**Kick-off: window cleaning robot**

Our clients' service desks keep hearing from people in flats who cannot reach the outside of their windows safely. We will build them a robot that drives over upright glass, wets it and wipes it, working from one side of the pane. We make components and assemblies in our own plant, with our own toolroom, and the clients sell them under their names. Their workshops must be able to open the robot and change its modules with ordinary screwdrivers. Plan for 50,000 a year in the middle price range, where cost counts but a fall counts more.

**What it must do**
- Work on framed and frameless panes, and stop at an open edge before it loses its hold.
- Carry at least 120 mL of water with household glass cleaner, and wet the glass ahead of it whether it drives up or down.
- Climb at 40 mm/s or more with a payload of 150 g, water included.
- Wipe to within 5 mm of a straight frame. The user changes the cloth without tools.
- Start and stop from one button on top and from a phone. A chance touch of up to 3 N on the button must do nothing.

**Limits**
- At most 240 mm square and 100 mm high, over everything.
- At most 1.5 kg without water.
- Drips, spray and wet hands are normal.

**Safety**
- If the mains fails, it stays where it is on the glass for at least 15 minutes.
- A safety rope with a 6 mm snap hook is clipped to it. The anchor must take 550 N, from a fall of 1 m.
- It is lifted off with one bare hand, four fingers under the grip. The grip must stand a pull of 100 N.

**What it must fit**
- Our 24 V, 3 A (72 W) adapter, with a 5.5 x 2.1 mm barrel plug and an M8 x 0.75 locking sleeve.

# The design

**What holds it, and what it must pull**

With 150 g of water the robot may weigh 1.45 kg, or 14.2 N. It has to lift that, drag a wet cloth and still grip. I take the cloth's friction on glass as 0.6. Since only one side of the glass is in reach, suction holds it. The other loads are 550 N on the rope anchor and 100 N on the grip.

**Keeping the suction off the cloth**

The simplest layout fixes the cloth to the chassis. The cloth and the drive then share about 108 N of suction in a ratio that changes with wear. If half lands on the cloth, drag is 0.6 x 54 = 32 N, and with the weight 46 N, more than the drives below can give.

So the cloth sits on a floating plate. Four 6 mm posts slide in chassis cups, with travel from 1.5 mm down to 1.0 mm up. A silicone lip seals plate to chassis round 200 cm2. At 5 kPa that pulls the chassis to the glass with 100 N. Pad springs (4 x 1.6 N), edge probes (4 x 1.1 N) and the lip (1 N) push back, which leaves 88 N on the treads. About 15 N stays on the cloth.

Climbing then takes 14 N of weight and about 10 N of drag. The treads need a friction of 24 / 88 = 0.27.

**Tracks instead of wheels**

Wheels would touch wet glass along a line. Two tracks lay down 60 x 15 mm each, and their ribbed rubber gives the water grooves to escape into. They stand 172 mm apart in notches of the plate. Full-width cloth lies before and behind them, so it wipes their marks.

**A drive that stays put without power**

A spur gearmotor could roll back when the current stops, unless it had a brake. A single-start worm with a lead angle of 4.8 degrees locks by itself if its mesh friction stays above 0.08. Greased acetal on brass may come near that while the fan shakes it, so this is to be tested. Behind it come a 34-tooth wheel and two spur stages, 12:36 and 12:28, 238:1 in all.

The 370-size motor gives 4.5 mN m at 5600 rpm. At an estimated efficiency of 37% the sprocket gets 0.0045 x 238 x 0.37 = 0.396 N m, of which I count on 0.39 N m. Even on the tread's full 22 mm radius that is 17.7 N a side, 35 N in all, against 24 N. Speed is 23.5 rpm x 120 mm of belt per turn = 47 mm/s.

Worm thrust is about 0.39 / 7 / 0.0102 = 5.5 N. A 683 ball bearing on the worm's tip takes it, so the motor doesn't. The 5 mm output shaft runs in sintered bronze bushes. At the current limit of 0.85 N m the last mesh carries 0.85 / 0.0112 = 76 N. The output gear is sintered steel; its PA6 pinion is the tooth to watch. With a form factor of 2.7 it bends at about 76 x 2.7 / (6 x 0.8) = 43 MPa, close to the yield of moist PA6, so it must be made stronger or the current limit lowered.

**Making 5 kPa in a flat body**

A 72 mm closed impeller at 23,000 rpm has a tip speed of 87 m/s, enough for an estimated 5 kPa. At the same speed a 60 mm one would give (60/72)² of that, 3.5 kPa. The treads would then carry about 57 N and need a friction of 0.4, too much to ask of wet glass.

The volute's outlet turns the air away from the main board and toward slots in one side of the cover. There is no closed exhaust duct and no filter, which saves room; the price is damp air inside, so all boards are varnished.

On the backup pack the fan runs at 18,000 rpm. Pressure falls to about 3 kPa and the treads keep 49 N, so standing still, with no help from the cloth, needs a friction of 14.2 / 49 = 0.29.

**Water ahead, both ways**

One tank at one end would make the robot turn round before each return. Two tanks, at front and rear, avoid that. Each feeds three piezo mesh discs, tilted 15 degrees toward the glass. A pump would need hoses and a pick-up for every attitude. Felt wicks and a mat need neither.

The mat stands 6 mm off the tank's inner wall. When that tank is uppermost, about 117 x 27 x 6 mm = 19 mL lies out of its reach until the robot turns. That stays open: the mat needs a felt strip down to that wall, which isn't drawn yet.

**Finding edges and frames**

A sprung probe stands in each corner, 98 mm from both centre lines. Past an edge it drops 2.8 mm and clears a slotted optocoupler. The suction window ends at 81 mm, 17 mm further in. The probe's cone uses up to 5.4 mm of that to drop, so about 11.6 mm are left, or 0.25 s at 47 mm/s. Free rollers round the probes run along frames.

**The rope and the grip**

A 5 x 30 mm stainless pin stands across a pocket, seated about 8 mm deep in both chassis and cover. Its free span is 14.2 mm, and over 7.5 mm behind it lets the hook through. Under 550 N it bends at 160 MPa if the seats carry at their mouths, and at 250 MPa if they carry at mid-depth. Soft 304 yields near 210 MPa and could take a set, so the pin is cold-drawn to a proof stress of 500 MPa, twice the worst case.

The handle is a hollow bridge on four screws, 25 N each at 100 N. A dish in the deck gives the middle fingers room. For the outer ones the handle stands 35 mm above the deck: 29 mm would save a few grams, but leave them a tight 19 mm.

**Materials and processes at 50,000 a year**

Housings, chassis, plate, tanks and ducts are injection moulded ABS, mostly 1.6 to 2.4 mm thick, with draft and rounded main inside corners. Both track modules are the same, turned half a turn, so one set of moulds serves both. Belt wheels, worm wheel and corner arms are acetal, the middle gear, probes and rollers PA6, the impeller glass-filled PA6. The worm wheel's teeth are hobbed after moulding to suit the worm's lead. The worm is turned brass and the shaft turned stainless steel. Seals and plugs are moulded silicone; pad, hook tape, foam and felt are die cut.

The chassis is thick between the rope pocket and its corner, and may show a sink mark there; it must be cored out before the mould is made.

**Bought parts**

Motors, the fan motor with its driver, T5 belts, bearings, bushes, pins, screws, mesh discs, wicks, speaker, socket and a four-cell 650 mAh pack are bought.

**Leads and the one tube**

Keyed plugs join the modules to one main board round the fan motor. No lead crosses a turning joint. Only the leads of DC socket, speaker and button hang on the cover, with loops that let it stand beside the open chassis. A silicone tube takes the suction to its sensor. The antenna sits on a track hood, away from the water.

**Building and opening it**

Track modules, fan, corner units and tanks are built apart. The plate goes on the chassis first, then tracks, fan, corners, battery, board and tanks. The cover closes the body; fill plugs, hook tape and pad go on last. For service, the cloth peels off its hook tape and uncovers four screws; the modules inside are screwed down too, and the battery lifts out of its pocket.

**Check against the brief**

- Size: met, 215 x 215 x 96 mm on the glass, set by rollers and handle. Off the glass the probes hang 2.8 mm lower, which makes 98.8 mm; 240 x 240 x 100 mm are allowed.
- Mass: met, 1.3 kg dry of at most 1.5 kg.
- Water: met, about 70 mL in each tank after fittings, 140 mL against 120 mL.
- Wetting ahead, up and down: provided at both ends; spray pattern to be tested.
- Climbing speed: 47 mm/s by calculation, before slip; the treads' grip on wet glass is to be tested.
- Wiping: met, 3.6 mm from a straight frame, or 4.0 mm with the plate's play, against 5 mm. About 25 mm in each corner of the pane stays unwiped, because the rollers stand there; the clients must say whether that will do.
- Open edges: to be tested; stopping has 0.25 s.
- Mains failure: 9.6 Wh at an estimated 25 W gives about 20 minutes; to be tested.
- Rope, 550 N: to be tested, pin and ABS seats together.
- Grip, 100 N: to be tested. Clear height is 30 mm over the dish and 25 mm at the ends, to be tried with large hands.
- Button: 3.5 N of spring preload holds against a touch in the middle. A touch at the rim can tilt the button and needs less force to work it; to be tested. It starts to tilt at 3.5 x 10 / 18.7 = 1.9 N, but by the time the switch closes the spring has added 1.1 N and the switch 1.6 N: that takes 6.2 x 10 / 18.7 = 3.3 N at the rim, a thin margin over 3 N. A spring and switch a tenth weaker would use it up, so the spring must become stronger, and the test must include the weakest.
- Phone control: radio fitted; to be tested.
- Adapter: plug and sleeve met. Current is an estimated 2.6 A while climbing and spraying, but the full 3 A with both tracks at their limit and the spray stopped. That leaves no margin, so the tracks' limit must come down; to be tested.
- Cloth without tools, modules by screwdriver: met.
- Drips and cleaner: boards varnished, but plugs, motors and speaker aren't sealed, and a spray test must show whether they need it; ABS under stress in cleaner to be tested.
- Cost: not costed; to be worked out for 50,000 a year before moulds are ordered.

Two limits remain. Without suction the treads slip, so the robot drives only while the fan runs. There is no separate emergency stop; the one button does that work. If it cut the fan at once, the robot would drop into its rope. So on glass, a press or the phone stops only tracks and spray, and the fan stops only after a press of 2 s. The instructions ask for a hand on the grip during that press, since without it the robot would still drop. Instructions alone don't prevent that: before release, the fan's stop must also depend on sensing a hand on the grip.

design.py (build123d, millimetres) builds the pieces and their assembly, and ends with product, the parts list, where each made piece names the folder of its shop programs. Its other words: bodies: what moves as one, the first standing still; joins: how the copies of a body hold; joints: a tree, each at 0 in the pose drawn; stops: copies that meet at the end of a range; couples: gears, screws, belts and cables; followers: pushed along until they touch; rolls: how it runs on the floor; springs: their two ends; cables: drawn only; order: each copy with the way it comes from, and how far; show: about six seconds of the product at work; along: threaded on before the wire is fixed; bends: pressed aside as the other moves; yearly: how many are made in a year; spec: the ratings, loads, sizes and flows of such a product; drives: what moves each axis; tools: tool points with their payload. Part 1 of 3:

FILE: design.py
"""Square, tracked window cleaning robot with two tanks and six spray nozzles.

The glass is z = 0. The handle runs along x, with the button at -x; the robot drives and sprays along y.
"""

import math
from functools import cache

from build123d import *


# Mouldings and their screws
WALL = 2.0
THIN = 1.6
DRAFT = 0.7
SHUT_OFF = 3.0  # lean of an open end or notch, where the mould's halves shut on each other
WALL_R, THIN_R, ROOT_R = WALL / 2, THIN / 2, 0.5  # inside corners of walls, and the roots of ribs and bosses
PILOT, BOSS, CLEARANCE = 2.4, 6.0, 3.3  # for 2.9 mm tapping screws
SMALL_PILOT, SMALL_BOSS, SMALL_CLEARANCE = 1.8, 4.6, 2.5  # for 2.2 mm tapping screws
COUNTERBORE = 7.0
CORNERS = [(1, 1), (-1, 1), (-1, -1), (1, -1)]

# Cover: levels are (z, length, width, corner radius)
RIM_Z, SHOULDER_Z, DECK_Z, DISH_Z = 18.5, 50.5, 61.0, 56.0
BODY, COVER_EDGE_R = 213.0, 1.2
BODY_LEVELS = [(RIM_Z, BODY, BODY, 8.5), (48, 210.8, 210.8, 7.4), (SHOULDER_Z, 206.4, 206.4, 5.2)]
BODY_ROOM = [(RIM_Z, 209, 209, 6.5), (47.2, 206.8, 206.8, 5.4), (SHOULDER_Z - WALL, 204.6, 204.6, 4.3)]
DECK_LEVELS = [(48.5, 209.6, 138.4, 26), (DECK_Z, 192.4, 111.6, 17)]
DECK_ROOM = [(47.6, 205.8, 134.6, 24.5), (DECK_Z - WALL, 190.2, 110, 16)]
DISH_LEVELS = [(DISH_Z, 50, 50, 12), (56.8, 61, 61, 16.5), (58.6, 71.5, 71.5, 21), (DECK_Z, 79.6, 79.6, 25), (62, 82.4, 82.4, 26.4)]
SOUND_HOLE, SOUND_PITCH, SOUND_FIELD = 1.5, 3.0, 16.5
SPEAKER_D, SPEAKER_H, SPEAKER_LEAD_Z = 20.0, 3.5, 53.0
VENT_COUNT, VENT_PITCH, VENT_SIZE, VENT_Y, VENT_Z = 11, 6.0, (2.5, 18), 53.0, 33.0
COVER_SCREWS = [(76 * i, 96 * j) for i, j in CORNERS]
TOWER_Z = 36.0

# DC socket for a 5.5 x 2.1 barrel plug with an M8 x 0.75 locking sleeve
INLET_X, INLET_Z, INLET_FACE, INLET_R = 100.3, 53.0, (14, 10.6), 3.0
INLET_L, INLET_THREAD, INLET_EAR_T = 16.0, (8, 0.75, 5), 2.5
INLET_SCREWS = [(88, 10.8), (88, -10.8)]

# Handle
HANDLE_Z = 96.0
HANDLE_FOOT_X, HANDLE_TOP_X, HANDLE_END_R = (-92.3, 88.3), (-84.5, 73.0), (6.5, 20.0)
HANDLE_FOOT_W, HANDLE_SIDE_ANGLE, HANDLE_EDGE_R, HANDLE_HEEL_R = 38.0, 3.2, 3.6, 7.0
ARCH_W, ARCH_Z, ARCH_ANGLE, ARCH_R = 105.0, 88.5, 10.0, 15.0
LINER_T = 2.0
HANDLE_SCREWS = [(58.5 * i, 11 * j) for i, j in CORNERS]
HANDLE_GATE, HANDLE_GATE_D, GATE_SCAR = (HANDLE_FOOT_X[1] - 1.15, 0), 1.6, 0.7  # the gate, and the room left for its scar
BUTTON_X, BUTTON_D = -69.3, 17.4
BUTTON_TRAVEL, BUTTON_FLANGE, BUTTON_FLANGE_T, BUTTON_T = 0.7, 20.0, 1.3, 2.2
BUTTON_BOARD_Z, BUTTON_BOARD, BUTTON_BOARD_X = 84.4, (18, 29), -72.0
BUTTON_SCREWS = [(-76.5, 10.5), (-76.5, -10.5)]
SWITCH_BODY, SWITCH_H, SWITCH_TOP, SWITCH_TRAVEL = 6.0, 3.5, 5.0, 0.3  # 6 x 6 x 5 tactile switch
SMALL_BOARD_T = 1.2
SWITCH_Z = BUTTON_BOARD_Z + SMALL_BOARD_T
BUTTON_SPRING = dict(wire=0.5, outer=5.4, active_coils=3, free_length=7.0, fitted_length=HANDLE_Z - BUTTON_T - SWITCH_Z - SWITCH_H)  # 3.5 N against a chance touch

# Chassis
CHASSIS = 211.4
CHASSIS_Z, FLOOR_Z = 7.5, 9.5
CHASSIS_WALL = 2.4
CORNER_AT, CORNER_CUT = 98.0, 12.2
BEAM_X, BEAM_Y, BEAM_Z, BEAM_T, SPAR_X = 73.0, 58.0, 32.0, 2.2, 44.6
FORK_X, TANK_RIB_XS = 50.0, (20.0, 54.0)
NIPPLE_AT, NIPPLE_Z = (-34.0, 63.5), 16.0  # pressure tapping
ROPE_AT, ROPE_PIN, ROPE_PIN_Z, ROPE_BOSS = (99.5, -72.0), (5, 30), 18.2, 9.4
ROPE_POCKET_W, ROPE_POCKET_Z, ROPE_FLOOR_T = 20.4, (26.0, 40.0), 2.5  # takes a 6 mm snap hook

# Lip seal between pad plate and chassis. Its line is waisted at the gearboxes, and encloses 200 cm2: 100 N at 5 kPa
SEAL_X, SEAL_Y, SEAL_R = 62.0, 91.0, 13.0
WAIST_X, WAIST_Y, WAIST_RUN, WAIST_R = 47.5, (-19.0, 47.0), 16.0, 14.0
SEAL_FOOT, SEAL_TIP, SEAL_CHANNEL = (-5.3, -3.3), 2.2, (-6.2, 3.2)  # outward from that line
SEAL_Z, SEAL_CEILING, SEAL_LIP_T, SEAL_PRELOAD, SEAL_GRIP = (5.3, 7.8), 9.9, 0.8, 0.4, 0.1

# Floating pad plate
PAD_T, TAPE_T, PLATE_T = 3.0, 1.0, 2.5
PLATE_Z = PAD_T + TAPE_T
PLATE_TOP = PLATE_Z + PLATE_T
NOTCH_X, NOTCH_W = 72.5, 111.0
FLUTE_PITCH, FLUTE_SIZE = 2.0, (1.0, 0.5)
WINDOW = (90, 162, 9)
AIR_HOLE, AIR_PITCH = 4.0, 7.5
GUIDES = [(73 * i, 73 * j) for i, j in CORNERS]
GUIDE_D, GUIDE_CUP, GUIDE_SEAT_Z = 6.0, 10.6, 16.5
PLATE_DROP, PLATE_RISE = 1.5, CHASSIS_Z - PLATE_TOP
GUIDE_TOP = GUIDE_SEAT_Z + WALL + PLATE_DROP
WASHER = (3.2, 9.0, 0.8)  # ISO 7093 M3
PLATE_SPRING = dict(wire=0.5, outer=9.0, active_coils=3, free_length=15.5, fitted_length=GUIDE_SEAT_Z - PLATE_TOP)

# Track module, in its own frame: x along the track, y up from the axles, z outward from the middle of the belt
TRACK_X, AXLE_Z, WHEELBASE = 86.0, 22.0, 60.0
SPROCKET, IDLER = (WHEELBASE / 2, 0), (-WHEELBASE / 2, 0)
BELT_W, BELT_PITCH, BELT_TOOTH, BELT_BACK, TREAD_DEPTH = 15.0, 5.0, 1.2, 1.0, 1.2  # T5 timing belt
WHEEL_TEETH, WHEEL_R, WHEEL_FLANGE_R, WHEEL_W, WHEEL_FLANGE_T = 24, 18.7, 20.2, 15.8, 1.6  # T5 pulley
GROOVE_R, WHEEL_HUB_R, WHEEL_RIBS, WHEEL_RIB_T = 0.4, 4.6, 6, 1.0
WELL = 10.5  # frame and hood stand this far to each side of the belt's middle
FRAME_Z = -WELL - WALL
FRAME_L, FRAME_Y = 110.0, (CHASSIS_Z - AXLE_Z, 27.7)
HOOD_R = 23.5
HOOD_SCREWS = [(49.4, 19.4), (-49.4, 19.4), (0, -8)]
FOOT_X, FOOT_Y, FOOT_T, FOOT_R = 61.0, -5.0, 2.5, 5.0
SHAFT_D, JOURNAL_D, SHAFT_PLAY, GEAR_FLATS = 5.0, 4.0, 0.04, 3.0
DRIVE_PIN, DRIVE_PIN_HOLE, DRIVE_PIN_ZS = (2, 16), 1.98, (-4.0, 4.0)
BUSH_L, BUSH_FLANGE_T, BUSH_WALL = 4.0, 0.8, 1.5
IDLER_PIN, IDLER_PIN_Z = (5, 28), -14.0
GEAR_PIN_D, GEAR_PIN_LS, GEAR_PIN_Z = 3, (16, 22), -34.0
FINE, COARSE = 0.6, 0.8  # gear modules
WORM_WHEEL_TEETH, PINION_TEETH, MIDDLE_TEETH, OUTPUT_TEETH = 34, 12, 36, 28
SHIFT, THINNING = 0.35, 0.07  # profile shift of the pinions; half the backlash
WORM_PITCH_D, WORM_L, WORM_BACKLASH = 7.2, 9.4, 0.04
WORM_NECK, WORM_HUB, WORM_BORE, WORM_BORE_Z, SET_SCREW, MOTOR_FLAT = 2.8, 5.2, 2.02, 6.0, 3.0, 0.7
WORM_LEAD = math.pi * FINE
WORM_HELIX = math.degrees(math.atan(FINE / WORM_PITCH_D))
BEARING, BEARING_RACE = (3, 7, 3), 4.3  # 683, for the worms and the fan
WORM_COLLAR, WORM_JOURNAL_L, WORM_CLIP = (4.0, 1.8), 4.8, (1.9, 4.5, 0.5)  # DIN 6799
SADDLE_Y, SADDLE_LIP, SADDLE_BORE = (9.2, 11.4, 18.8), 1.3, 5.4  # lower edges in gear cover and frame, and upper edge
RATIO = WORM_WHEEL_TEETH * MIDDLE_TEETH * OUTPUT_TEETH / PINION_TEETH**2
MIDDLE_AT = (SPROCKET[0] - COARSE * (PINION_TEETH + OUTPUT_TEETH) / 2, 0)
WORM_WHEEL_AT = (MIDDLE_AT[0] - FINE * (PINION_TEETH + MIDDLE_TEETH) / 2, 0)
WORM_Y = (FINE * WORM_WHEEL_TEETH + WORM_PITCH_D) / 2
WORM_WHEEL_Z, MIDDLE_Z, OUTPUT_Z = -30.0, -25.5, -21.0  # inner faces of the three gear layers
FINE_W, COARSE_W, END_PLAY = 4.0, 6.0, 0.2
WORM_Z = WORM_WHEEL_Z + FINE_W / 2
WORM_WHEEL_W = 3.6  # it passes 0.9 clear of the gate on the middle gear
GEAR_HUB_R, GEAR_GATE_R = 4.6, 3.9  # the gates lie outside the posts that the hubs run against
CASE_Z = -33.0  # inside of the gear cover's floor
CASE_SCREWS = [(36, 14.8), (17, 16)]
MOTOR_X, BRACKET_T, GUSSET_T, CASE_GAP = -16.0, 2.5, 2.0, 0.2
MOTOR_D, MOTOR_L, MOTOR_BOSS, MOTOR_SHAFT, MOTOR_HOLES = 24.4, 30.8, 6.4, 2.0, 17.0  # size 370 motor, two M3 holes
MOTOR_THREAD_L, ENCODER_L, ENCODER_PLUG = 2.0, 8.0, (4.5, 12, 5)

# Suction fan
INTAKE_D, EYE_D = 36.0, 31.0
GASKET, GASKET_SQUEEZED = (37, 48, 3.0), 2.1
DUCT_Z, DUCT_TOP, DUCT_WALL = FLOOR_Z + GASKET_SQUEEZED, 24.0, 1.8
VOLUTE = [((38, 38), 38), ((38, -39.5), 38), ((-41.5, -39.5), 40), ((-41.5, 47), 42)]  # corners and their radii
OUTLET_Y, OUTLET_BEND_X, OUTLET_TURN, OUTLET_L = 35.0, 30.0, 40.0, 11.0
FAN_SCREWS = [(36, -31), (-36, -31), (-38, 38), (39, 25)]
IMPELLER_D, IMPELLER_Z, IMPELLER_T, SHROUD_T, VANES, VANE_H = 72.0, 21.4, 1.6, 1.4, 7, 6.0
VANE_POINTS, VANE_T, VANE_SEAT = [(16, 0), (25, 33), (35.2, 56)], 1.3, 0.4  # (radius, angle)
FAN_MOTOR_Z, FAN_MOTOR_D, FAN_MOTOR_H, FAN_SHAFT, FAN_HOLES_R = 28.6, 28.0, 19.0, 3.0, 9.5
FAN_BEARING_Z = (-1.5, 11.5)
HUB_Z, HUB_WASHER, FAN_THREAD = IMPELLER_Z - VANE_H, (3.2, 7.0, 0.5), 5.5  # ISO 7089 M3
BALANCE_RIM, BALANCE_RIM_H = (30.0, 33.0), 0.7
GUARD_D, GUARD_SKIRT, GUARD_T, GUARD_TOP = 33.2, 36.2, 1.2, 49.7
GUARD_NOTCH, GUARD_NOTCHES, GUARD_HOLE = (5.0, 6.7), 6, 2.2

# Corner units, in their own frame: z is the roller's axis, +x points out of the corner
ROLLER_D, ROLLER_Z, TYRE_H, RING_D, RING_Z = 19.0, 4.0, 9.2, 17.6, 15.0
ROLLER_CORE, SLEEVE_D, SLEEVE_BORE, SLEEVE_Z, BARB_Z = 15.0, 10.0, 6.6, 4.2, 5.3
ARM_Z, ARM_TOP = RIM_Z + WALL, 22.5
ARM_SCREW_X, ARM_PEG_X, SENSOR_SCREW_X, SENSOR_SOCKET_X = -19.0, -26.0, -10.0, -15.5
PROBE_DROP, PROBE_RISE, PROBE_HEAD, PROBE_STEM, PROBE_LAND_Z, PROBE_TOP = 2.8, 0.8, 11.6, 3.0, 9.5, 34.2
PROBE_TIP_R, PROBE_RAMP = 2.0, 30.0
CLIP, CLIP_Z = (2.3, 6.0, 0.6), ARM_TOP + PROBE_DROP  # DIN 6799
PROBE_SPRING = dict(wire=0.4, outer=6.0, active_coils=8, free_length=18.0, fitted_length=ARM_TOP - WALL - PROBE_LAND_Z)
SENSOR_Z, OPTO, OPTO_SLOT = 37.0, (4.2, 6.4, 5.4), (3.0, 3.8)  # EE-SX1106
SENSOR_OUTLINE = [(4.4, 2.8), (1.2, 6), (-29.5, 6), (-29.5, -6), (1.2, -6), (4.4, -2.8)]

# Tanks and nozzles, as they lie on the +y side
NOZZLE_XS, NOZZLE_Y, NOZZLE_Z, NOZZLE_HOLE, NOZZLE_MOUTH = (-38.5, 0, 38.5), 106.0, 29.7, 18.5, 16.0
FILLER_Y, FILLER, FILLER_POCKET, FILLER_X = 85.3, (38.2, 20.6), (33.4, 15.8), -4.0
FILLER_D, TETHER_X, TETHER_D, POCKET_Z = 10.0, 10.0, 3.0, SHOULDER_Z - 2
TANK_L, TANK_Y, TANK_Z = 120.0, (67.0, 94.0), (16.0, 45.0)  # 75 mL
TANK_SCREW_X, TANK_SCREW_Y, TANK_EAR_Z, TANK_PILOT_Z = 68.0, 88.0, 41.0, 30.0
TANK_SCREWS = [(TANK_SCREW_X * i, TANK_SCREW_Y * j) for i, j in CORNERS]
SOCKET_Y, DISC_Y, SPRAY_TILT, NOZZLE_THROAT = 103.2, 98.3, 15.0, 12.0
NOZZLE_SCREWS, NOZZLE_EAR_W, NOZZLE_EAR_Z = [(12.6, -1.5), (-12.6, -1.5)], 5.6, (1.7, 3.4)  # in the nozzle's frame
BEZEL_Y, BEZEL_SHOULDER_Y, BEZEL_SPIGOT = 103.8, 105.1, 17.5
DISC_D, DISC_T, DISC_LEAD_Z, SEAT_D, SEAT_T, SEAT_SQUEEZE = 16.0, 0.7, 2.6, 18.4, 3.2, 0.5
SEAT_BEAD_H, SEAT_BEAD_ROOT, SEAT_BEAD_TIP = 0.5, 1.0, 0.4
WICK_D, WICK_L, WICK_TIP_R, WICK_PRESS = 8.0, 24.0, 6.0, 0.1
WICK_UP = WICK_TIP_R * math.sin(math.radians(SPRAY_TILT))  # so its dome meets the middle of the leaning disc
WICK_Y = DISC_Y - DISC_T / 2 + WICK_PRESS + WICK_TIP_R * (1 - math.cos(math.radians(SPRAY_TILT))) - WICK_L
WICK_MAT, WICK_MAT_Y, WICK_MAT_Z = (114, 25.6, 3), 74.6, 30.5
WICK_SPRING_Y, CRADLE_L = 68.8, 3.6
WICK_SPRING = dict(wire=0.3, outer=7.0, active_coils=3, free_length=11.0, fitted_length=round(WICK_Y - WICK_SPRING_Y, 1))
BREATHER_AT, BREATHER_HOLE, BREATHER_PATCH = (40.0, 82.0), 2.0, (8.0, 0.3)

# Battery and main board
BATTERY, BATTERY_Y = (60, 22, 31), -54.3
FOAM_T, FOAM_SQUEEZED = 3.0, 2.1
BATTERY_Z = FLOOR_Z + FOAM_SQUEEZED
BOARD_Z, BOARD_T, BOARD_L, BOARD_Y, BOARD_HOLE = 34.0, 1.6, 88.0, (-40.0, 60.0), 34.0
BOARD_SCREWS = [(27, -27), (-27, -27), (-27, 43), (27, 43)]
BOARD_NOTCH = (18, 7)  # for the fan's lead
PRESSURE_AT, PRESSURE_BODY, PRESSURE_PORT = (-17.0, 44.0), (7, 7, 3.5), (3.2, 6)  # XGZP6859D
TUBE, TUBE_BEND, TUBE_KNEES = (3, 5), 9.0, (41.5, 62.0)
RADIO_AT, RADIO_JACK = (0.0, 49.2), (5.7, 6.3, 3.4)  # ESP32-WROOM-32UE, and its U.FL jack from there
ANTENNA, ANTENNA_Z = (30, 7, 0.3), 6.5

# JST connectors: pitch, length with one pin, depth and height of the socket
JST = {"PH": (2.0, 3.9, 4.5, 6.0), "XH": (2.5, 4.9, 5.8, 7.0)}
JST_WALL, JST_FLOOR, JST_OFFSET, PLUG_HEAD = 0.6, 1.5, 0.5, 2.0
# The main board's sockets: series, pins, place and the angle of their row. Sockets of one kind have the same pin-out
SOCKETS = {
    "inlet": ("XH", 2, (39, 27), 90), "battery": ("XH", 3, (11, -35.5), 0), "fan": ("XH", 4, (37.5, 0), 90),
    "right track": ("PH", 5, (39.5, -21), 90), "left track": ("PH", 5, (-39.5, 36), 90),
    "rear spray": ("PH", 6, (21, 55.5), 0), "front spray": ("PH", 6, (-10, -35.5), 0),
    "speaker": ("PH", 2, (-39.5, -16), 90), "button": ("PH", 4, (-39.5, 1), 90),
    "corner 1": ("PH", 3, (37, 55.5), 0), "corner 2": ("PH", 3, (-37, 55.5), 0), "corner 3": ("PH", 3, (-39.5, -34), 90), "corner 4": ("PH", 3, (39.5, -34), 90),
}
BUTTON_SOCKET_X = -77.0
BEND = 2.6  # a lead's bend radius, in diameters of its bundle


# ---------------------------------------------------------------- features that many pieces share

def tan(degrees):
    return math.tan(math.radians(degrees))


def polar(radius, degrees):
    return radius * math.cos(math.radians(degrees)), radius * math.sin(math.radians(degrees))


def rounded(z, length, width, radius, at=(0, 0)):
    """A rectangle with round corners at height z."""
    with BuildSketch(Plane.XY.offset(z)) as sketch:
        with Locations(at):
            RectangleRounded(length, width, radius)
    return sketch.sketch


def stadium(z, length, width, at=(0, 0)):
    with BuildSketch(Plane.XY.offset(z)) as sketch:
        with Locations(at):
            SlotOverall(length, width)
    return sketch.sketch


def outline(plane, corners):
    """A polygon through (x, y) or (x, y, corner radius)."""
    area = sum(a[0] * b[1] - a[1] * b[0] for a, b in zip(corners, corners[1:] + corners[:1]))
    with BuildSketch(plane) as sketch:
        Polygon(*[c[:2] for c in (corners if area > 0 else corners[::-1])], align=None)
        for x, y, radius in (c for c in corners if len(c) == 3):
            fillet(sketch.vertices().sort_by_distance((x, y, 0))[0], radius)
    return sketch.sketch


def drafted(sketch, height, mode=Mode.ADD, draft=DRAFT):
    """Extrudes along z, up or down, narrowing away from the sketch."""
    return extrude(sketch, abs(height), dir=(0, 0, math.copysign(1, height)), taper=draft, mode=mode)


def turned(profile, mode=Mode.ADD):
    """Revolves (radius, z) corners about z."""
    return revolve(outline(Plane.XZ, profile), Axis.Z, mode=mode)


def cones(places, z0, d0, z1, d1, mode=Mode.ADD):
    (z0, d0), (z1, d1) = sorted([(z0, d0), (z1, d1)])
    with Locations(*[(x, y, (z0 + z1) / 2) for x, y in places]):
        if d0 == d1:
            return Cylinder(d0 / 2, z1 - z0, mode=mode)
        return Cone(d0 / 2, d1 / 2, z1 - z0, mode=mode)


def posts(places, root, tip, d, draft=DRAFT):
    """Round posts, d across at their tips."""
    return cones(places, root, d + 2 * abs(tip - root) * tan(draft), tip, d)


def bosses(places, floor, tip, d, draft=DRAFT, blend=ROOT_R):
    """Round posts, d across at their tips, that blend into the floor they stand on."""
    into, r = math.copysign(1, floor - tip), d / 2 + abs(tip - floor) * tan(draft)
    toe, heel, reach = floor + into * 0.02, floor + into * 0.4, r + blend + 0.1
    with BuildPart() as boss:
        turned([(0, heel), (reach, heel), (reach, toe), (r, toe, blend), (d / 2, tip), (0, tip)])
    with Locations(*places):
        return add(boss.part)


def bores(places, mouth, end, d, draft=0.0):
    """Round holes, d across at their mouths."""
    return cones(places, mouth, d, end, d - 2 * abs(end - mouth) * tan(draft), Mode.SUBTRACT)


def pilots(places, mouth, end, d=PILOT):
    """Cored holes for tapping screws, with a lead-in."""
    bores(places, mouth, end, d, 0.55)
    cones(places, mouth, d + 0.6, mouth + math.copysign(0.5, end - mouth), d - 0.2, Mode.SUBTRACT)


def slip_seats(places, mouth, end, d):
    """Holes that a steel pin slips into, with a lead-in."""
    bores(places, mouth, end, d + 0.1)
    cones(places, mouth, d + 1.1, mouth + math.copysign(0.5, end - mouth), d + 0.1, Mode.SUBTRACT)


def ribs(lines, root, tip, thickness=1.2):
    """Straight ribs, each between two points."""
    with BuildSketch(Plane.XY.offset(root)) as sketch:
        for (x0, y0), (x1, y1) in lines:
            with Locations(((x0 + x1) / 2, (y0 + y1) / 2)):
                Rectangle(math.hypot(x1 - x0, y1 - y0), thickness + 2 * abs(tip - root) * tan(DRAFT), rotation=math.degrees(math.atan2(y1 - y0, x1 - x0)))
    return drafted(sketch.sketch, tip - root)


def rooted_ribs(lines, floor, tip, thickness=1.2, blend=ROOT_R):
    """Straight ribs that blend into the floor they stand on."""
    into, half = math.copysign(1, floor - tip), thickness / 2 + abs(tip - floor) * tan(DRAFT)
    toe, heel, reach = floor + into * 0.02, floor + into * 0.4, half + blend + 0.1
    side = [(reach, heel), (reach, toe), (half, toe, blend), (thickness / 2, tip)]
    for start, end in lines:
        run = Vector(end) - Vector(start)
        plane = Plane(start, x_dir=Vector(0, 0, 1).cross(run), z_dir=run)
        extrude(outline(plane, side + [(-u, *rest) for u, *rest in side[::-1]]), run.length)


def four_ways(*points):
    """A line or other set of points, mirrored into all four quadrants."""
    return [[(x * i, y * j) for x, y in points] for i, j in CORNERS]


def rims(part, z, radius):
    """The full circles at height z that are no larger than that radius."""
    return [e for e in part.edges().filter_by(GeomType.CIRCLE) if e.is_closed and abs(e.arc_center.Z - z) < 0.01 and e.radius <= radius]


def level_edges(part, z):
    """The edges of the flat faces at height z."""
    return part.faces().filter_by(Plane.XY).filter_by_position(Axis.Z, z - 0.01, z + 0.01).edges()


def inside_corners(part):
    """The edges at which two faces meet in a sharp inside corner."""
    sides, corners = {}, ShapeList()
    for face in part.faces():
        for edge in face.edges():
            sides.setdefault(edge, []).append(face)
    for edge, faces in sides.items():
        first, second = (face.normal_at(edge @ 0.5) for face in (faces[0], faces[-1]))
        if first.cross(edge % 0.5).dot(second) > 0.3:
            corners.append(edge)
    return corners


def roots(part, z):
    """The inside corners that lie level at height z."""
    return ShapeList(e for e in inside_corners(part) if abs((e @ 0).Z - z) + abs((e @ 0.5).Z - z) < 0.01)


def uprights(part):
    """The inside corners that run along z."""
    return ShapeList(e for e in inside_corners(part) if abs((e % 0.5).Z) > 0.9)


def leaning(at, way):
    """The plane of an open end through that point: it faces that way, and leans from z by the shut-off angle."""
    return Plane(at, z_dir=Vector(way) + (0, 0, -tan(SHUT_OFF)))


CENTRE = [(0, 0)]


# ---------------------------------------------------------------- cover, handle and button

def blended(levels):
    """A block through these levels, with its upper edges rounded."""
    with BuildPart() as block:
        loft([rounded(*level) for level in levels], ruled=True)
        for z, *_ in levels[1:]:
            fillet(block.edges().filter_by_position(Axis.Z, z - 0.01, z + 0.01), COVER_EDGE_R)
    return block.part


def dish_body(drop=0.0):
    with BuildPart() as dish:
        loft([rounded(z - drop, *size) for z, *size in DISH_LEVELS])
    return dish.part


@cache
def cover_room(grown=0.0):
    """The space under the cover, grown into the wall by that much."""
    with BuildPart() as room:
        for levels in (BODY_ROOM, DECK_ROOM):
            loft([rounded(z + grown * (z > RIM_Z), length + 2 * grown, width + 2 * grown, r + grown) for z, length, width, r in levels], ruled=True)
        add(dish_body(WALL - grown), mode=Mode.SUBTRACT)
    return room.part


def sound_holes():
    """A hexagonal field, with one row along y."""
    rows = range(-4, 5)
    grid = [(i * SOUND_PITCH * math.sqrt(3) / 2, (j + i % 2 / 2) * SOUND_PITCH) for i in rows for j in rows]
    return [p for p in grid if math.hypot(*p) < SOUND_FIELD / 2]


@cache
def make_cover():
    ceiling, deck_ceiling, dish_ceiling = SHOULDER_Z - WALL, DECK_Z - WALL, DISH_Z - WALL
    (screw_x, screw_y), (rope_x, rope_y), wall = COVER_SCREWS[0], ROPE_AT, BODY / 2 - WALL
    eye_z = ROPE_POCKET_Z[1] + 0.2
    with BuildPart() as cover:
        add(blended(BODY_LEVELS))
        add(blended(DECK_LEVELS))
        add(dish_body(), mode=Mode.SUBTRACT)
        add(cover_room(), mode=Mode.SUBTRACT)
        fillet(roots(cover, deck_ceiling), WALL_R)

        # bosses for chassis and DC socket
        bosses(COVER_SCREWS, ceiling, TOWER_Z, BOSS)
        ribs(four_ways((screw_x, screw_y), (screw_x, wall)) + four_ways((screw_x, screw_y), (screw_x + 6, screw_y)), ceiling + 0.3, TOWER_Z + 1, 1.0)
        pilots(COVER_SCREWS, TOWER_Z, ceiling)
        bosses(INLET_SCREWS, deck_ceiling, INLET_Z, BOSS)
        pilots(INLET_SCREWS, INLET_Z, deck_ceiling + 0.5)

        # upper seat of the rope pin, over a notch for the chassis's rope pocket
        bosses([ROPE_AT], ceiling, eye_z, ROPE_BOSS)
        ribs([(ROPE_AT, (rope_x - 10, rope_y)), (ROPE_AT, (rope_x, rope_y - 10))], ceiling + 0.3, eye_z + 2)
        slip_seats([ROPE_AT], eye_z, ceiling, ROPE_PIN[0])
        drafted(rounded(RIM_Z, 8, ROPE_POCKET_W + 2 * THIN + 0.8, 0.5, (wall + 2, rope_y)), eye_z - RIM_Z, Mode.SUBTRACT, 0.55)

        # ribs that hold the battery down
        ribs([((x, BATTERY_Y - 1), (x, BATTERY_Y + 10)) for x in (-20, 20)], deck_ceiling + 0.5, BATTERY_Z + BATTERY[2] + FOAM_SQUEEZED)

        # speaker seat, with a notch for the lead, and sound holes
        posts(CENTRE, dish_ceiling + 0.5, dish_ceiling - 2.5, SPEAKER_D + 2.8)
        bores(CENTRE, dish_ceiling - 2.5, dish_ceiling, SPEAKER_D + 0.2)
        drafted(rounded(dish_ceiling - 2.5, 4, 3, 0.5, (-SPEAKER_D / 2 - 0.7, 0)), 2.5, Mode.SUBTRACT)
        bores(sound_holes(), DISH_Z + 1, dish_ceiling - 1, SOUND_HOLE)

        # under the handle's feet: locating ribs, a dimple for its gate's scar, screw holes and the way for the button's lead
        ribs([((x, -10), (x, 10)) for x in (HANDLE_FOOT_X[0] + 3.5, HANDLE_FOOT_X[1] - 4.0)], DECK_Z - 0.5, DECK_Z + 2)
        bores([HANDLE_GATE], DECK_Z, DECK_Z - GATE_SCAR, HANDLE_GATE_D + 0.4, 5)
        bores(HANDLE_SCREWS, DECK_Z + 1, deck_ceiling - 1, CLEARANCE)
        extrude(rounded(deck_ceiling - 1, 14, 13, 3, (BUTTON_X - 3, 0)), WALL + 2, mode=Mode.SUBTRACT)

        # filler openings
        for side in (1, -1):
            extrude(stadium(ceiling - 1, FILLER[0] + 0.4, FILLER[1] + 0.4, (0, side * FILLER_Y)), WALL + 2, mode=Mode.SUBTRACT)
            drafted(stadium(ceiling, FILLER[0] + 1.8, FILLER[1] + 1.8, (0, side * FILLER_Y)), 0.8, Mode.SUBTRACT, 45)

        # nozzle openings, with a shoulder for the bezel
        with Locations(*[Plane((x, side * BEZEL_SHOULDER_Y, NOZZLE_Z), z_dir=(0, side, 0)) for x in NOZZLE_XS for side in (1, -1)]):
            Cylinder(BEZEL_SPIGOT / 2 + 0.05, 6, mode=Mode.SUBTRACT)
            Cylinder(NOZZLE_HOLE / 2, 3, align=(Align.CENTER, Align.CENTER, Align.MIN), mode=Mode.SUBTRACT)

        # window for the DC socket
        window = rounded(INLET_X - 6, INLET_FACE[0] + 0.2, INLET_FACE[1] + 0.2, INLET_R + 0.1, (0, INLET_Z))
        extrude(Plane.YZ * window, 14, taper=-DRAFT, mode=Mode.SUBTRACT)

        # exhaust slots, which run on past the end of the track's hood
        with BuildSketch(Plane.YZ.offset(wall - 2)):
            with Locations((VENT_Y, VENT_Z)), GridLocations(VENT_PITCH, 0, VENT_COUNT, 1):
                SlotOverall(VENT_SIZE[1], VENT_SIZE[0], rotation=90)
        extrude(amount=6, mode=Mode.SUBTRACT)
    return cover.part


def handle_section(inset, top=HANDLE_Z + 1):
    """The handle seen along x: its sides lean in."""
    half = lambda z: HANDLE_FOOT_W / 2 - inset - (z - DECK_Z) * tan(HANDLE_SIDE_ANGLE)
    low = DECK_Z - 1
    return outline(Plane.YZ, [(-half(low), low), (half(low), low), (half(top), top), (-half(top), top)])


def handle_plan(z, inset):
    """A level cut through the handle's slopes, with the wide blends at the heel of its round end."""
    lean = (HANDLE_TOP_X[1] - HANDLE_FOOT_X[1]) / (HANDLE_Z - DECK_Z)
    end, half = HANDLE_FOOT_X[1] - inset * math.hypot(1, lean) + lean * (z - DECK_Z), HANDLE_FOOT_W / 2 - inset - (z - DECK_Z) * tan(HANDLE_SIDE_ANGLE)
    return outline(Plane.XY.offset(z), [(-BODY / 2, -half), (end, -half, HANDLE_HEEL_R - inset), (end, half, HANDLE_HEEL_R - inset), (-BODY / 2, half)])


@cache
def handle_body(inset=0.0):
    """The handle as a solid bar, without its arch."""
    corners = []
    for foot, top, radius, way in zip(HANDLE_FOOT_X, HANDLE_TOP_X, HANDLE_END_R, (1, -1)):
        lean = (top - foot) / (HANDLE_Z - DECK_Z)
        start = foot + way * inset * math.hypot(1, lean)
        corners += [(start, DECK_Z), (start + lean * (HANDLE_Z - inset - DECK_Z), HANDLE_Z - inset, radius - inset)][::way]
    with BuildPart() as bar:
        extrude(outline(Plane.XZ, corners), HANDLE_FOOT_W, both=True)
        extrude(handle_section(inset), BODY / 2, both=True, mode=Mode.INTERSECT)
        fillet([e for e in bar.edges() if e.center().Z > DECK_Z + 1 and abs(e.center().Y) > 1], HANDLE_EDGE_R - inset)
        loft([handle_plan(z, inset - 0.02) for z in (DECK_Z - 1, HANDLE_Z + 1)], ruled=True, mode=Mode.INTERSECT)
    return bar.part


def arch(grown=0.0, low=DECK_Z - 1):
    """The handle's opening seen along y, grown by that much."""
    half = lambda z: ARCH_W / 2 + grown - (z - DECK_Z) * tan(ARCH_ANGLE)
    top = ARCH_Z + grown
    return outline(Plane.XZ, [(-half(low), low), (half(low), low), (half(top), top, ARCH_R + grown), (-half(top), top, ARCH_R + grown)])


@cache
def make_handle():
    ceiling, boss_z = HANDLE_Z - WALL, DECK_Z + THIN
    with BuildPart() as handle:
        add(handle_body())
        add(handle_body(WALL), mode=Mode.SUBTRACT)
        extrude(arch(), HANDLE_FOOT_W, both=True, mode=Mode.SUBTRACT)
        bores([(BUTTON_X, 0)], HANDLE_Z + 1, ceiling - 1, BUTTON_D + 0.5)
        # bosses and stiffening ribs
        posts(HANDLE_SCREWS, ceiling + 0.5, boss_z, BOSS - 0.4, 0.55)
        pilots(HANDLE_SCREWS, boss_z, ceiling + 0.3)
        posts(BUTTON_SCREWS, ceiling + 0.5, SWITCH_Z, SMALL_BOSS)
        pilots(BUTTON_SCREWS, SWITCH_Z, ceiling, SMALL_PILOT)
        ribs([((-ARCH_W / 2, y), (ARCH_W / 2, y)) for y in (-9, -3, 3, 9)], ceiling + 0.5, ARCH_Z + 0.2)
    return handle.part


@cache
def make_handle_liner():
    screw_x = HANDLE_SCREWS[0][0]
    with BuildPart() as liner:
        extrude(arch(-0.1, DECK_Z), HANDLE_FOOT_W, both=True)
        extrude(arch(-0.1 - LINER_T), HANDLE_FOOT_W, both=True, mode=Mode.SUBTRACT)
        extrude(handle_section(0.1), BODY / 2, both=True, mode=Mode.INTERSECT)
        inner = [f for f in liner.faces() if abs(f.normal_at().Y) < 0.01 and f.center().Z > DECK_Z + 1 and f.normal_at().dot(f.center() - Vector(0, 0, DECK_Z)) < 0]
        fillet([e for f in inner for e in f.edges() if abs(e.center().Y) > 1], 1.8)
        # flanges, clamped between the handle's bosses and the deck
        for side in (1, -1):
            extrude(rounded(DECK_Z, 12, HANDLE_FOOT_W - 2 * WALL - 0.8, 1, (side * (screw_x - 1.2), 0)), THIN)
        bores(HANDLE_SCREWS, DECK_Z, DECK_Z + THIN, CLEARANCE)
    return liner.part


@cache
def make_button():
    """z = 0 is the handle's top."""
    r, flange, stem_z = BUTTON_D / 2, BUTTON_FLANGE / 2, SWITCH_Z + SWITCH_TOP - SWITCH_TRAVEL + BUTTON_TRAVEL - HANDLE_Z
    with BuildPart() as button:
        turned([(0, stem_z), (1.5, stem_z), (1.6, -BUTTON_T), (r - 1.5, -BUTTON_T), (r - 1.4, -WALL - BUTTON_FLANGE_T), (flange, -WALL - BUTTON_FLANGE_T), (flange, -WALL),
                (r, -WALL), (r, 0, 0.3), (r - 1.2, 0), (r - 1.8, -0.4), (3, -0.7, 20), (0, -0.7)])
    return button.part


# ---------------------------------------------------------------- chassis and pad plate

def corner_points(x=0.0):
    """The points that lie at x in the frames of the four corner units."""
    return [((CORNER_AT + x / math.sqrt(2)) * i, (CORNER_AT + x / math.sqrt(2)) * j) for i, j in CORNERS]


def chassis_outline(z, inset=0.0):
    with BuildSketch(Plane.XY.offset(z)) as sketch:
        Rectangle(CHASSIS - 2 * inset, CHASSIS - 2 * inset)
        with Locations(*corner_points()):
            Circle(CORNER_CUT + inset, mode=Mode.SUBTRACT)
    return sketch.sketch


def seal_area(z, outward=0.0):
    """What the seal's line encloses, grown by that much."""
    (start, end), slant = WAIST_Y, math.degrees(math.atan((SEAL_X - WAIST_X) / WAIST_RUN))
    x, waist, y, along = SEAL_X + outward, WAIST_X + outward, SEAL_Y + outward, outward * tan(slant / 2)
    convex, concave = SEAL_R + outward, WAIST_R - outward
    side = [(x, -y, convex), (x, start - WAIST_RUN + along, convex), (waist, start + along, concave),
            (waist, end - along, concave), (x, end + WAIST_RUN - along, convex), (x, y, convex)]
    return outline(Plane.XY.offset(z), side + [(-u, -v, r) for u, v, r in side])


def seal_band(z, inner, outer):
    return seal_area(z, outer) - seal_area(z, inner)


def rope_pocket(z, grown=0.0, front=CHASSIS / 2 + 1):
    """The pocket's plan: open toward +x, and round at the back, where it leads a rope round the pin."""
    (x, y), r = ROPE_AT, ROPE_POCKET_W / 2 + grown
    with BuildSketch(Plane.XY.offset(z)) as sketch:
        with Locations((x, y)):
            Circle(r)
            Rectangle(r, 2 * r, align=(Align.MIN, Align.CENTER))
        with Locations((front, y)):
            Rectangle(2 * r, 3 * r, align=(Align.MIN, Align.CENTER), mode=Mode.SUBTRACT)
    return sketch.sketch


def both_tracks(x, y):
    return [(x, y), (-x, -y)]


@cache
def make_chassis():
    root, edge, foot_z, post_z = FLOOR_Z - 0.5, CHASSIS / 2 - CHASSIS_WALL, AXLE_Z + FOOT_Y, TANK_EAR_Z - WALL
    feet, pocket_y = [(TRACK_X * i, FOOT_X * j) for i, j in CORNERS], [BATTERY_Y + side * (BATTERY[1] / 2 + 1) for side in (-1, 1)]
    (rope_x, rope_y), (pocket_z, pocket_top), (inside, outside), roof = ROPE_AT, ROPE_POCKET_Z, SEAL_CHANNEL, SEAL_CEILING + THIN
    beams = [((-BEAM_X, BEAM_Y), (BEAM_X, BEAM_Y))] + [((side * (FORK_X - 1), -BEAM_Y), (side * BEAM_X, -BEAM_Y)) for side in (1, -1)]
    spars = [((side * SPAR_X, 4 - BEAM_Y), (side * SPAR_X, end)) for side, end in ((-1, BEAM_Y), (1, OUTLET_Y + 2))]
    with BuildPart() as chassis:
        drafted(chassis_outline(RIM_Z), CHASSIS_Z - RIM_Z, draft=1)
        drafted(chassis_outline(RIM_Z, CHASSIS_WALL), FLOOR_Z - RIM_Z, Mode.SUBTRACT, 1)

        # two spars and two cross beams carry the suction load out to the tracks' feet
        # the front beam forks round the battery's pocket, and the right spar ends at the fan's outlet
        ribs(beams, root, BEAM_Z, BEAM_T)
        for y in (11, -11):
            ribs([((side * FORK_X, -BEAM_Y), (side * (BATTERY[0] / 2 + 1), BATTERY_Y + y)) for side in (1, -1)], root, BEAM_Z, THIN)
        ribs(spars, root, BEAM_Z - 1)
        drafted(rounded(root, BATTERY[0] + 4.4, BATTERY[1] + 3.6, 2, (0, BATTERY_Y)), BEAM_Z - root, draft=0.55)
        drafted(rounded(BEAM_Z, BATTERY[0] + 1.2, BATTERY[1] + 0.8, 1.3, (0, BATTERY_Y)), FLOOR_Z - BEAM_Z, Mode.SUBTRACT, 0.55)
        fillet(uprights(chassis), CHASSIS_WALL / 2)
        fillet(roots(chassis, FLOOR_Z), WALL_R)

        # ribs from the beams to the tracks' feet and the wall, and under the tanks
        rooted_ribs(four_ways((BEAM_X - 1, BEAM_Y), (TRACK_X, FOOT_X)), FLOOR_Z, foot_z - 0.2, BEAM_T)
        rooted_ribs(four_ways((TRACK_X, FOOT_X), (edge + 0.6, FOOT_X)), FLOOR_Z, foot_z - 0.2, BEAM_T)
        for (x, start), (_, end) in (line for at in TANK_RIB_XS for line in four_ways((at, BEAM_Y), (at, edge + 0.6))):
            start = pocket_y[0] if start < 0 and abs(x) < BATTERY[0] / 2 else start
            rooted_ribs([((x, start), (x, end))], FLOOR_Z, TANK_Z[0] - 0.2)

        # lips that locate the cover
        lip = edge + 0.55
        ribs([((-lip, -84), (-lip, 84)), ((lip, rope_y), (lip, 84))] + four_ways((52, lip), (68, lip)), RIM_Z - 0.5, RIM_Z + 2.5, 1.0)

        # roof of the seal's channel, into which the beams and spars blend where they cross it
        drafted(seal_band(root, inside - THIN, outside + THIN), roof - root)
        with BuildPart():
            rooted_ribs(beams, roof, BEAM_Z, BEAM_T, THIN_R)
            rooted_ribs(spars, roof, BEAM_Z - 1, blend=THIN_R)
            extrude(seal_band(root, inside - THIN + 0.1, outside + THIN - 0.1), roof + WALL - root, mode=Mode.INTERSECT)

        # openings for the tracks and their gearboxes, which also drain the exhaust's drops, and bosses for the hoods' feet
        inner, outer, case = TRACK_X + FRAME_Z - 0.3, TRACK_X - FRAME_Z + 0.3, WAIST_X + outside - 0.1
        opening = [(inner, -NOTCH_W / 2), (outer, -NOTCH_W / 2), (outer, NOTCH_W / 2), (inner, NOTCH_W / 2), (inner, 44.5), (case, 44.5), (case, MOTOR_X - 0.5), (inner, MOTOR_X - 0.5)]
        for side in (1, -1):
            extrude(outline(Plane.XY.offset(CHASSIS_Z), [(side * x, side * y) for x, y in opening]), roof - CHASSIS_Z, dir=(0, 0, 1), mode=Mode.SUBTRACT)
        bosses(feet, FLOOR_Z, foot_z, BOSS + 0.6)
        pilots(feet, foot_z, root)

        # cups for the pad plate's guides and springs, each joined to the nearest peg
        bosses(GUIDES, FLOOR_Z, GUIDE_SEAT_Z + WALL, GUIDE_CUP + 2 * THIN)
        ribs(zip(GUIDES, corner_points(ARM_PEG_X)), root, GUIDE_SEAT_Z + THIN, 2.6)
        bores(GUIDES, CHASSIS_Z, GUIDE_SEAT_Z, GUIDE_CUP, DRAFT)
        bores(GUIDES, GUIDE_SEAT_Z, GUIDE_TOP, GUIDE_D + 0.8)

        # towers for the cover's screws, each braced to a tank's post
        ribs(zip(COVER_SCREWS, TANK_SCREWS), root, TOWER_Z - WALL, THIN)
        bosses(COVER_SCREWS, FLOOR_Z, TOWER_Z, COUNTERBORE + 2.4)
        bores(COVER_SCREWS, CHASSIS_Z, TOWER_Z - WALL, COUNTERBORE, DRAFT)
        bores(COVER_SCREWS, TOWER_Z - WALL, TOWER_Z, CLEARANCE)

        # hollow posts for the tanks
        bosses(TANK_SCREWS, FLOOR_Z, post_z, BOSS + 0.6)
        pilots(TANK_SCREWS, post_z, TANK_PILOT_Z)
        bores(TANK_SCREWS, CHASSIS_Z, TANK_PILOT_Z - THIN, BOSS - THIN, DRAFT)

        # bosses and pegs for the corner arms
        bosses(corner_points(ARM_SCREW_X), FLOOR_Z, RIM_Z, BOSS)
        pilots(corner_points(ARM_SCREW_X), RIM_Z, FLOOR_Z)
        posts(corner_points(ARM_PEG_X), root, RIM_Z, 3.4)
        posts(corner_points(ARM_PEG_X), RIM_Z, ARM_Z, 2.0, 3)

        # fan seat: intake, raised ring, low ribs and bosses
        reach = {60: BEAM_Y, 90: BEAM_Y, 120: BEAM_Y, 270: -pocket_y[1]}
        ribs([(polar(GASKET[1] / 2 + 4.6, a), polar(reach.get(a, SPAR_X - 1), a)) for a in range(0, 360, 30)], root, DUCT_Z - 0.3, THIN)
        turned([(GASKET[1] / 2 + 1, root), (GASKET[1] / 2 + 2.4, root), (GASKET[1] / 2 + 2.4, FLOOR_Z + 1.6), (GASKET[1] / 2 + 1, FLOOR_Z + 1.6)])
        bores(CENTRE, CHASSIS_Z, FLOOR_Z, INTAKE_D)
        bosses(FAN_SCREWS, FLOOR_Z, DUCT_TOP - WALL, BOSS)
        pilots(FAN_SCREWS, DUCT_TOP - WALL, FLOOR_Z + 1)

        # nipple for the pressure sensor's tube
        bosses([NIPPLE_AT], FLOOR_Z, NIPPLE_Z, 3.2)
        bores([NIPPLE_AT], CHASSIS_Z, NIPPLE_Z, 1.5, DRAFT)

        # rope anchor: a pocket on a hollow pedestal, with the pin's lower seat under its floor
        drafted(rope_pocket(root, THIN + 0.2, CHASSIS / 2 - 0.3), pocket_top - root, draft=0.55)
        drafted(rope_pocket(pocket_top), pocket_z - pocket_top, Mode.SUBTRACT, 0.55)
        drafted(rope_pocket(CHASSIS_Z, 0, edge - 0.3), pocket_z - ROPE_FLOOR_T - CHASSIS_Z, Mode.SUBTRACT)
        fillet(roots(chassis, pocket_z) + roots(chassis, pocket_z - ROPE_FLOOR_T), WALL_R)
        bosses([ROPE_AT], pocket_z - ROPE_FLOOR_T, ROPE_PIN_Z - WALL, ROPE_BOSS, blend=THIN_R)
        ribs([(ROPE_AT, (rope_x + u, rope_y + v)) for u, v in (polar(ROPE_POCKET_W / 2 + 0.3, a) for a in (90, 180, 270))], pocket_z - 1, ROPE_PIN_Z - 1, THIN)
        slip_seats([ROPE_AT], pocket_z, ROPE_PIN_Z, ROPE_PIN[0])

        # the channel, on whose ceiling the seal's lip lies
        drafted(seal_band(CHASSIS_Z, inside, outside), SEAL_CEILING - CHASSIS_Z, Mode.SUBTRACT)
    return chassis.part


def pad_outline(z, inset=0.0, radius=0.6):
    """The plate's plan: notched at the tracks and cut back at the rollers."""
    with BuildSketch(Plane.XY.offset(z)) as sketch:
        add(chassis_outline(0, inset))
        with Locations(*both_tracks(CHASSIS / 2, 0)):
            RectangleRounded(2 * (CHASSIS / 2 - NOTCH_X + inset), NOTCH_W + 2 * inset, 1 + 2 * inset, mode=Mode.SUBTRACT)
        rim = CHASSIS / 2 - inset - 0.01
        fillet([v for v in sketch.vertices() if max(abs(v.X), abs(v.Y)) > rim], radius)
    return sketch.sketch


def air_holes():
    """Rings of holes, as far as they lie well inside the seal."""
    rings = [polar(ring * AIR_PITCH, 90 + 60 * k / ring) for ring in range(1, 9) for k in range(6 * ring)]
    return [(x, y) for x, y in rings if abs(x) < WAIST_X + SEAL_CHANNEL[0] - AIR_HOLE]

@cache
def make_pad_plate():
    reach = 86  # the fluted edges end short of the rollers
    flutes = [k * FLUTE_PITCH for k in range(-int(reach / FLUTE_PITCH), int(reach / FLUTE_PITCH) + 1)]
    with BuildPart() as plate:
        extrude(pad_outline(PLATE_Z), PLATE_T)
        # inside the seal it is sunk, clear of the chassis as that sags under suction
        drafted(seal_area(PLATE_TOP, SEAL_CHANNEL[0] + 0.1), -0.6, Mode.SUBTRACT)
        drafted(seal_band(PLATE_TOP, *SEAL_FOOT), SEAL_Z[0] - PLATE_TOP, Mode.SUBTRACT)
        posts(GUIDES, PLATE_TOP, GUIDE_TOP, GUIDE_D, 0.55)
        fillet(rims(plate, PLATE_TOP, GUIDE_D / 2 + 0.5), 0.6)
        pilots(GUIDES, GUIDE_TOP, PLATE_TOP)
        bores(COVER_SCREWS, PLATE_Z, PLATE_TOP, COUNTERBORE)
        bores(air_holes(), PLATE_Z, PLATE_TOP, AIR_HOLE)
        places = [Location((at, side * CHASSIS / 2, PLATE_Z)) for at in flutes for side in (1, -1)]
        places += [Location((side * CHASSIS / 2, at, PLATE_Z), (0, 0, 90)) for at in flutes if abs(at) > NOTCH_W / 2 + 1 for side in (1, -1)]
        with Locations(*places):
            Box(FLUTE_SIZE[0], 2 * FLUTE_SIZE[1], 2 * PLATE_T, mode=Mode.SUBTRACT)
    return plate.part


@cache
def make_plate_seal():
    """Its foot is pressed into the plate's groove. The lip leans outward, so that the outside air holds it to the chassis; by itself it presses with 1 N."""
    (inner, outer), (bottom, top), tip_z = SEAL_FOOT, SEAL_Z, SEAL_CEILING + SEAL_PRELOAD
    inner, outer = inner - SEAL_GRIP, outer + SEAL_GRIP
    section = [(inner, bottom), (outer, bottom), (outer, top - SEAL_LIP_T), (SEAL_TIP, tip_z - SEAL_LIP_T), (SEAL_TIP, tip_z), (outer - 0.3, top), (inner, top)]
    with BuildPart() as seal:
        sweep(outline(Plane.YZ, [(SEAL_Y + u, z) for u, z in section]), seal_area(0).wire())
    return seal.part


def cloth_sketch(inset):
    with BuildSketch() as sketch:
        add(pad_outline(0, inset, 2))
        RectangleRounded(*WINDOW, mode=Mode.SUBTRACT)
    return sketch.sketch


@cache
def make_hook_tape():
    with BuildPart() as tape:
        extrude(cloth_sketch(1.0), TAPE_T)
        bores(COVER_SCREWS, 0, TAPE_T, COUNTERBORE)
    return tape.part


@cache
def make_pad():
    with BuildPart() as pad:
        extrude(cloth_sketch(1.8), PAD_T)
    return pad.part


# ---------------------------------------------------------------- track module

def gear_sketch(z, module, teeth, shift=0.0, phase=0.0):
    """Involute teeth of 20 degrees; phase turns them by that part of a pitch."""
    pitch_r = module * teeth / 2
    base, tip, root = pitch_r * math.cos(math.radians(20)), pitch_r + module * (1 + shift), pitch_r - module * (1.25 - shift)
    involute = lambda r: math.sqrt((r / base) ** 2 - 1) - math.acos(base / r)
    thickness = module * (math.pi / 2 + 2 * shift * tan(20)) - THINNING
    half = lambda r: math.degrees(thickness / (2 * pitch_r) + involute(pitch_r) - involute(max(r, base)))
    with BuildSketch() as tooth:
        with BuildLine():
            for side in (-1, 1):
                ThreePointArc(*[polar(r, side * half(r)) for r in (root, (root + tip) / 2, tip)])
            Line(polar(tip, -half(tip)), polar(tip, half(tip)))
            Line(polar(root, -half(root)), polar(root, half(root)))
        make_face()
    with BuildSketch(Plane.XY.offset(z)) as sketch:
        Circle(root + 0.01)
        with PolarLocations(0, teeth, phase * 360 / teeth):
            add(tooth.sketch)
    return sketch.sketch


def keyed_bore():
    """A hole for the output shaft's two flats."""
    with BuildSketch() as sketch:
        Circle(SHAFT_D / 2 + 0.01)
        Rectangle(2 * SHAFT_D, GEAR_FLATS + 0.06, mode=Mode.INTERSECT)
    return sketch.sketch


def ring_pocket(mouth, floor, inner, outer):
    """Cores a wheel out between hub and rim."""
    turned([(inner, mouth), (outer, mouth), (outer - 0.15, floor, 0.7), (inner + 0.15, floor, 0.7)], Mode.SUBTRACT)


def pin_bore(length):
    """A running fit, cored from both ends."""
    for mouth in (0, length):
        bores(CENTRE, mouth, length / 2, GEAR_PIN_D + 0.2, 0.55)
    cones(CENTRE, length, GEAR_PIN_D + 0.8, length - 0.3, GEAR_PIN_D + 0.19, Mode.SUBTRACT)


FIRST_L = OUTPUT_Z - END_PLAY - WORM_WHEEL_Z
SECOND_L = OUTPUT_Z + COARSE_W + 0.3 - MIDDLE_Z
WORM_WHEEL_TWIST = math.degrees(WORM_WHEEL_W * tan(WORM_HELIX) / (FINE * WORM_WHEEL_TEETH / 2))


@cache
def make_worm_wheel(hobbed=True):
    """The wheel's teeth wind to the right, at the worm's lead angle. They are hobbed in the moulded rim."""
    with BuildPart() as wheel:
        if hobbed:
            teeth = gear_sketch(0, FINE, WORM_WHEEL_TEETH, phase=-WORM_WHEEL_TWIST / 2 * WORM_WHEEL_TEETH / 360)
            add(Solid.extrude_linear_with_rotation(teeth.face(), (0, 0, 0), (0, 0, WORM_WHEEL_W), WORM_WHEEL_TWIST))
        else:
            posts(CENTRE, 0, WORM_WHEEL_W, FINE * (WORM_WHEEL_TEETH + 2), 0.55)
        extrude(gear_sketch(WORM_WHEEL_W, FINE, PINION_TEETH, SHIFT), FIRST_L - WORM_WHEEL_W)
        ring_pocket(0, WORM_WHEEL_W / 2, GEAR_HUB_R, 7.6)
        pin_bore(FIRST_L)
    return wheel.part


@cache
def make_middle_gear():
    with BuildPart() as gear:
        extrude(gear_sketch(0, FINE, MIDDLE_TEETH, -SHIFT, 0.5), FINE_W)
        extrude(gear_sketch(FINE_W, COARSE, PINION_TEETH, SHIFT), SECOND_L - FINE_W)
        ring_pocket(0, FINE_W / 2, GEAR_HUB_R, 8)
        pin_bore(SECOND_L)
    return gear.part


@cache
def make_output_gear():
    with BuildPart() as gear:
        extrude(gear_sketch(0, COARSE, OUTPUT_TEETH, -SHIFT, 0.5), COARSE_W)
        extrude(keyed_bore(), COARSE_W, mode=Mode.SUBTRACT)
    return gear.part


WORM_TIP_R, WORM_ROOT_R = WORM_PITCH_D / 2 + FINE, WORM_PITCH_D / 2 - 1.25 * FINE
SET_SCREW_Z = -WORM_NECK - WORM_HUB / 2
WORM_BEARING_Z = WORM_L + WORM_COLLAR[1]
WORM_CLIP_Z = WORM_BEARING_Z + BEARING[2]


def worm_gap(radius):
    """The width of the worm's groove at that radius."""
    return WORM_LEAD / 2 + WORM_BACKLASH + 2 * (radius - WORM_PITCH_D / 2) * tan(20)


@cache
def make_worm():
    """Single start, right-handed, with a crest at -x in the middle of its length. The ball bearing on its tip takes the thrust off the motor."""
    over, collar, journal, clip = WORM_TIP_R + 0.1, WORM_COLLAR[0] / 2, BEARING[0] / 2 + 0.002, WORM_CLIP[0] / 2  # k5 at the bearing
    clip_top, tip = WORM_CLIP_Z + WORM_CLIP[2] + 0.05, WORM_BEARING_Z + WORM_JOURNAL_L
    section = outline(Plane.XZ, [(WORM_ROOT_R, -worm_gap(WORM_ROOT_R) / 2), (over, -worm_gap(over) / 2), (over, worm_gap(over) / 2), (WORM_ROOT_R, worm_gap(WORM_ROOT_R) / 2)])
    with BuildPart() as groove:
        with BuildLine() as path:
            Helix(WORM_LEAD, WORM_LEAD, WORM_PITCH_D / 2)
        sweep(section, path.line, is_frenet=True)
    with BuildPart() as worm:
        with Locations(Rot(0, 0, 40)):
            Cylinder(WORM_TIP_R, WORM_L, align=(Align.CENTER, Align.CENTER, Align.MIN))
        for turn in range(-3, 3):
            with Locations((0, 0, WORM_L / 2 + turn * WORM_LEAD)):
                add(groove.part, mode=Mode.SUBTRACT)
        cones(CENTRE, -WORM_NECK, 2 * WORM_ROOT_R - 0.2, 0, 2 * WORM_ROOT_R - 0.2)
        cones(CENTRE, -WORM_NECK - WORM_HUB, 2 * WORM_TIP_R, -WORM_NECK, 2 * WORM_TIP_R)
        turned([(0, WORM_L), (collar, WORM_L), (collar, WORM_BEARING_Z), (journal, WORM_BEARING_Z), (journal, WORM_CLIP_Z), (clip, WORM_CLIP_Z), (clip, clip_top),
                (journal, clip_top), (journal, tip - 0.3), (journal - 0.3, tip), (0, tip)])
        bores(CENTRE, -WORM_NECK - WORM_HUB, WORM_BORE_Z, WORM_BORE)
        with Locations(Location((0, 0, SET_SCREW_Z), (0, 90, 0))):
            Cylinder(SET_SCREW / 2, 3 * WORM_TIP_R, mode=Mode.SUBTRACT)
    return worm.part


# Along the output shaft: gear end, inner journal, outer journal, outer end
SHAFT_Z = (OUTPUT_Z - 0.5, OUTPUT_Z + COARSE_W + 0.1, WHEEL_W / 2 + WHEEL_FLANGE_T, WELL + BUSH_L + 0.4)
SHAFT_CHAMFER = 0.4


@cache
def make_output_shaft():
    start, journal, shoulder, end = SHAFT_Z
    r, small, c = (SHAFT_D - SHAFT_PLAY) / 2, (JOURNAL_D - SHAFT_PLAY) / 2, SHAFT_CHAMFER
    with BuildPart() as shaft:
        turned([(0, start), (r - c, start), (r, start + c), (r, shoulder), (small, shoulder), (small, end - c), (small - c, end), (0, end)])
        # two flats drive it from the output gear, and a cross pin drives each half of the sprocket
        for turn in (0, 180):
            with Locations(Rot(0, 0, turn) * Pos(0, GEAR_FLATS / 2, start)):
                Box(SHAFT_D, 2, journal - start, align=(Align.CENTER, Align.MIN, Align.MIN), mode=Mode.SUBTRACT)
        with Locations(*[Location((0, 0, z), (0, 90, 0)) for z in DRIVE_PIN_ZS]):
            Cylinder(DRIVE_PIN_HOLE / 2, 2 * SHAFT_D, mode=Mode.SUBTRACT)
    return shaft.part


def wheel_pockets(lug):
    """The pockets between a wheel's hub, ribs and rim. A lug of that length and width is left standing across the hub."""
    with BuildPart() as pockets:
        with BuildSketch() as plan:
            Circle(WHEEL_R - BELT_TOOTH - 2)
            Circle(WHEEL_HUB_R, mode=Mode.SUBTRACT)
            with PolarLocations(WHEEL_R / 2, WHEEL_RIBS):
                Rectangle(WHEEL_R, WHEEL_RIB_T, mode=Mode.SUBTRACT)
            if lug:
                Rectangle(*lug, mode=Mode.SUBTRACT)
            fillet(plan.vertices(), THIN_R)
        extrude(amount=WHEEL_W / 2)
    with BuildPart() as cores:
        for pocket in pockets.solids():
            add(pocket.draft([f for f in pocket.faces() if abs(f.normal_at().Z) < 0.1], Plane.XY, DRAFT))
        fillet(level_edges(cores, WHEEL_W / 2), ROOT_R)
    return cores.part
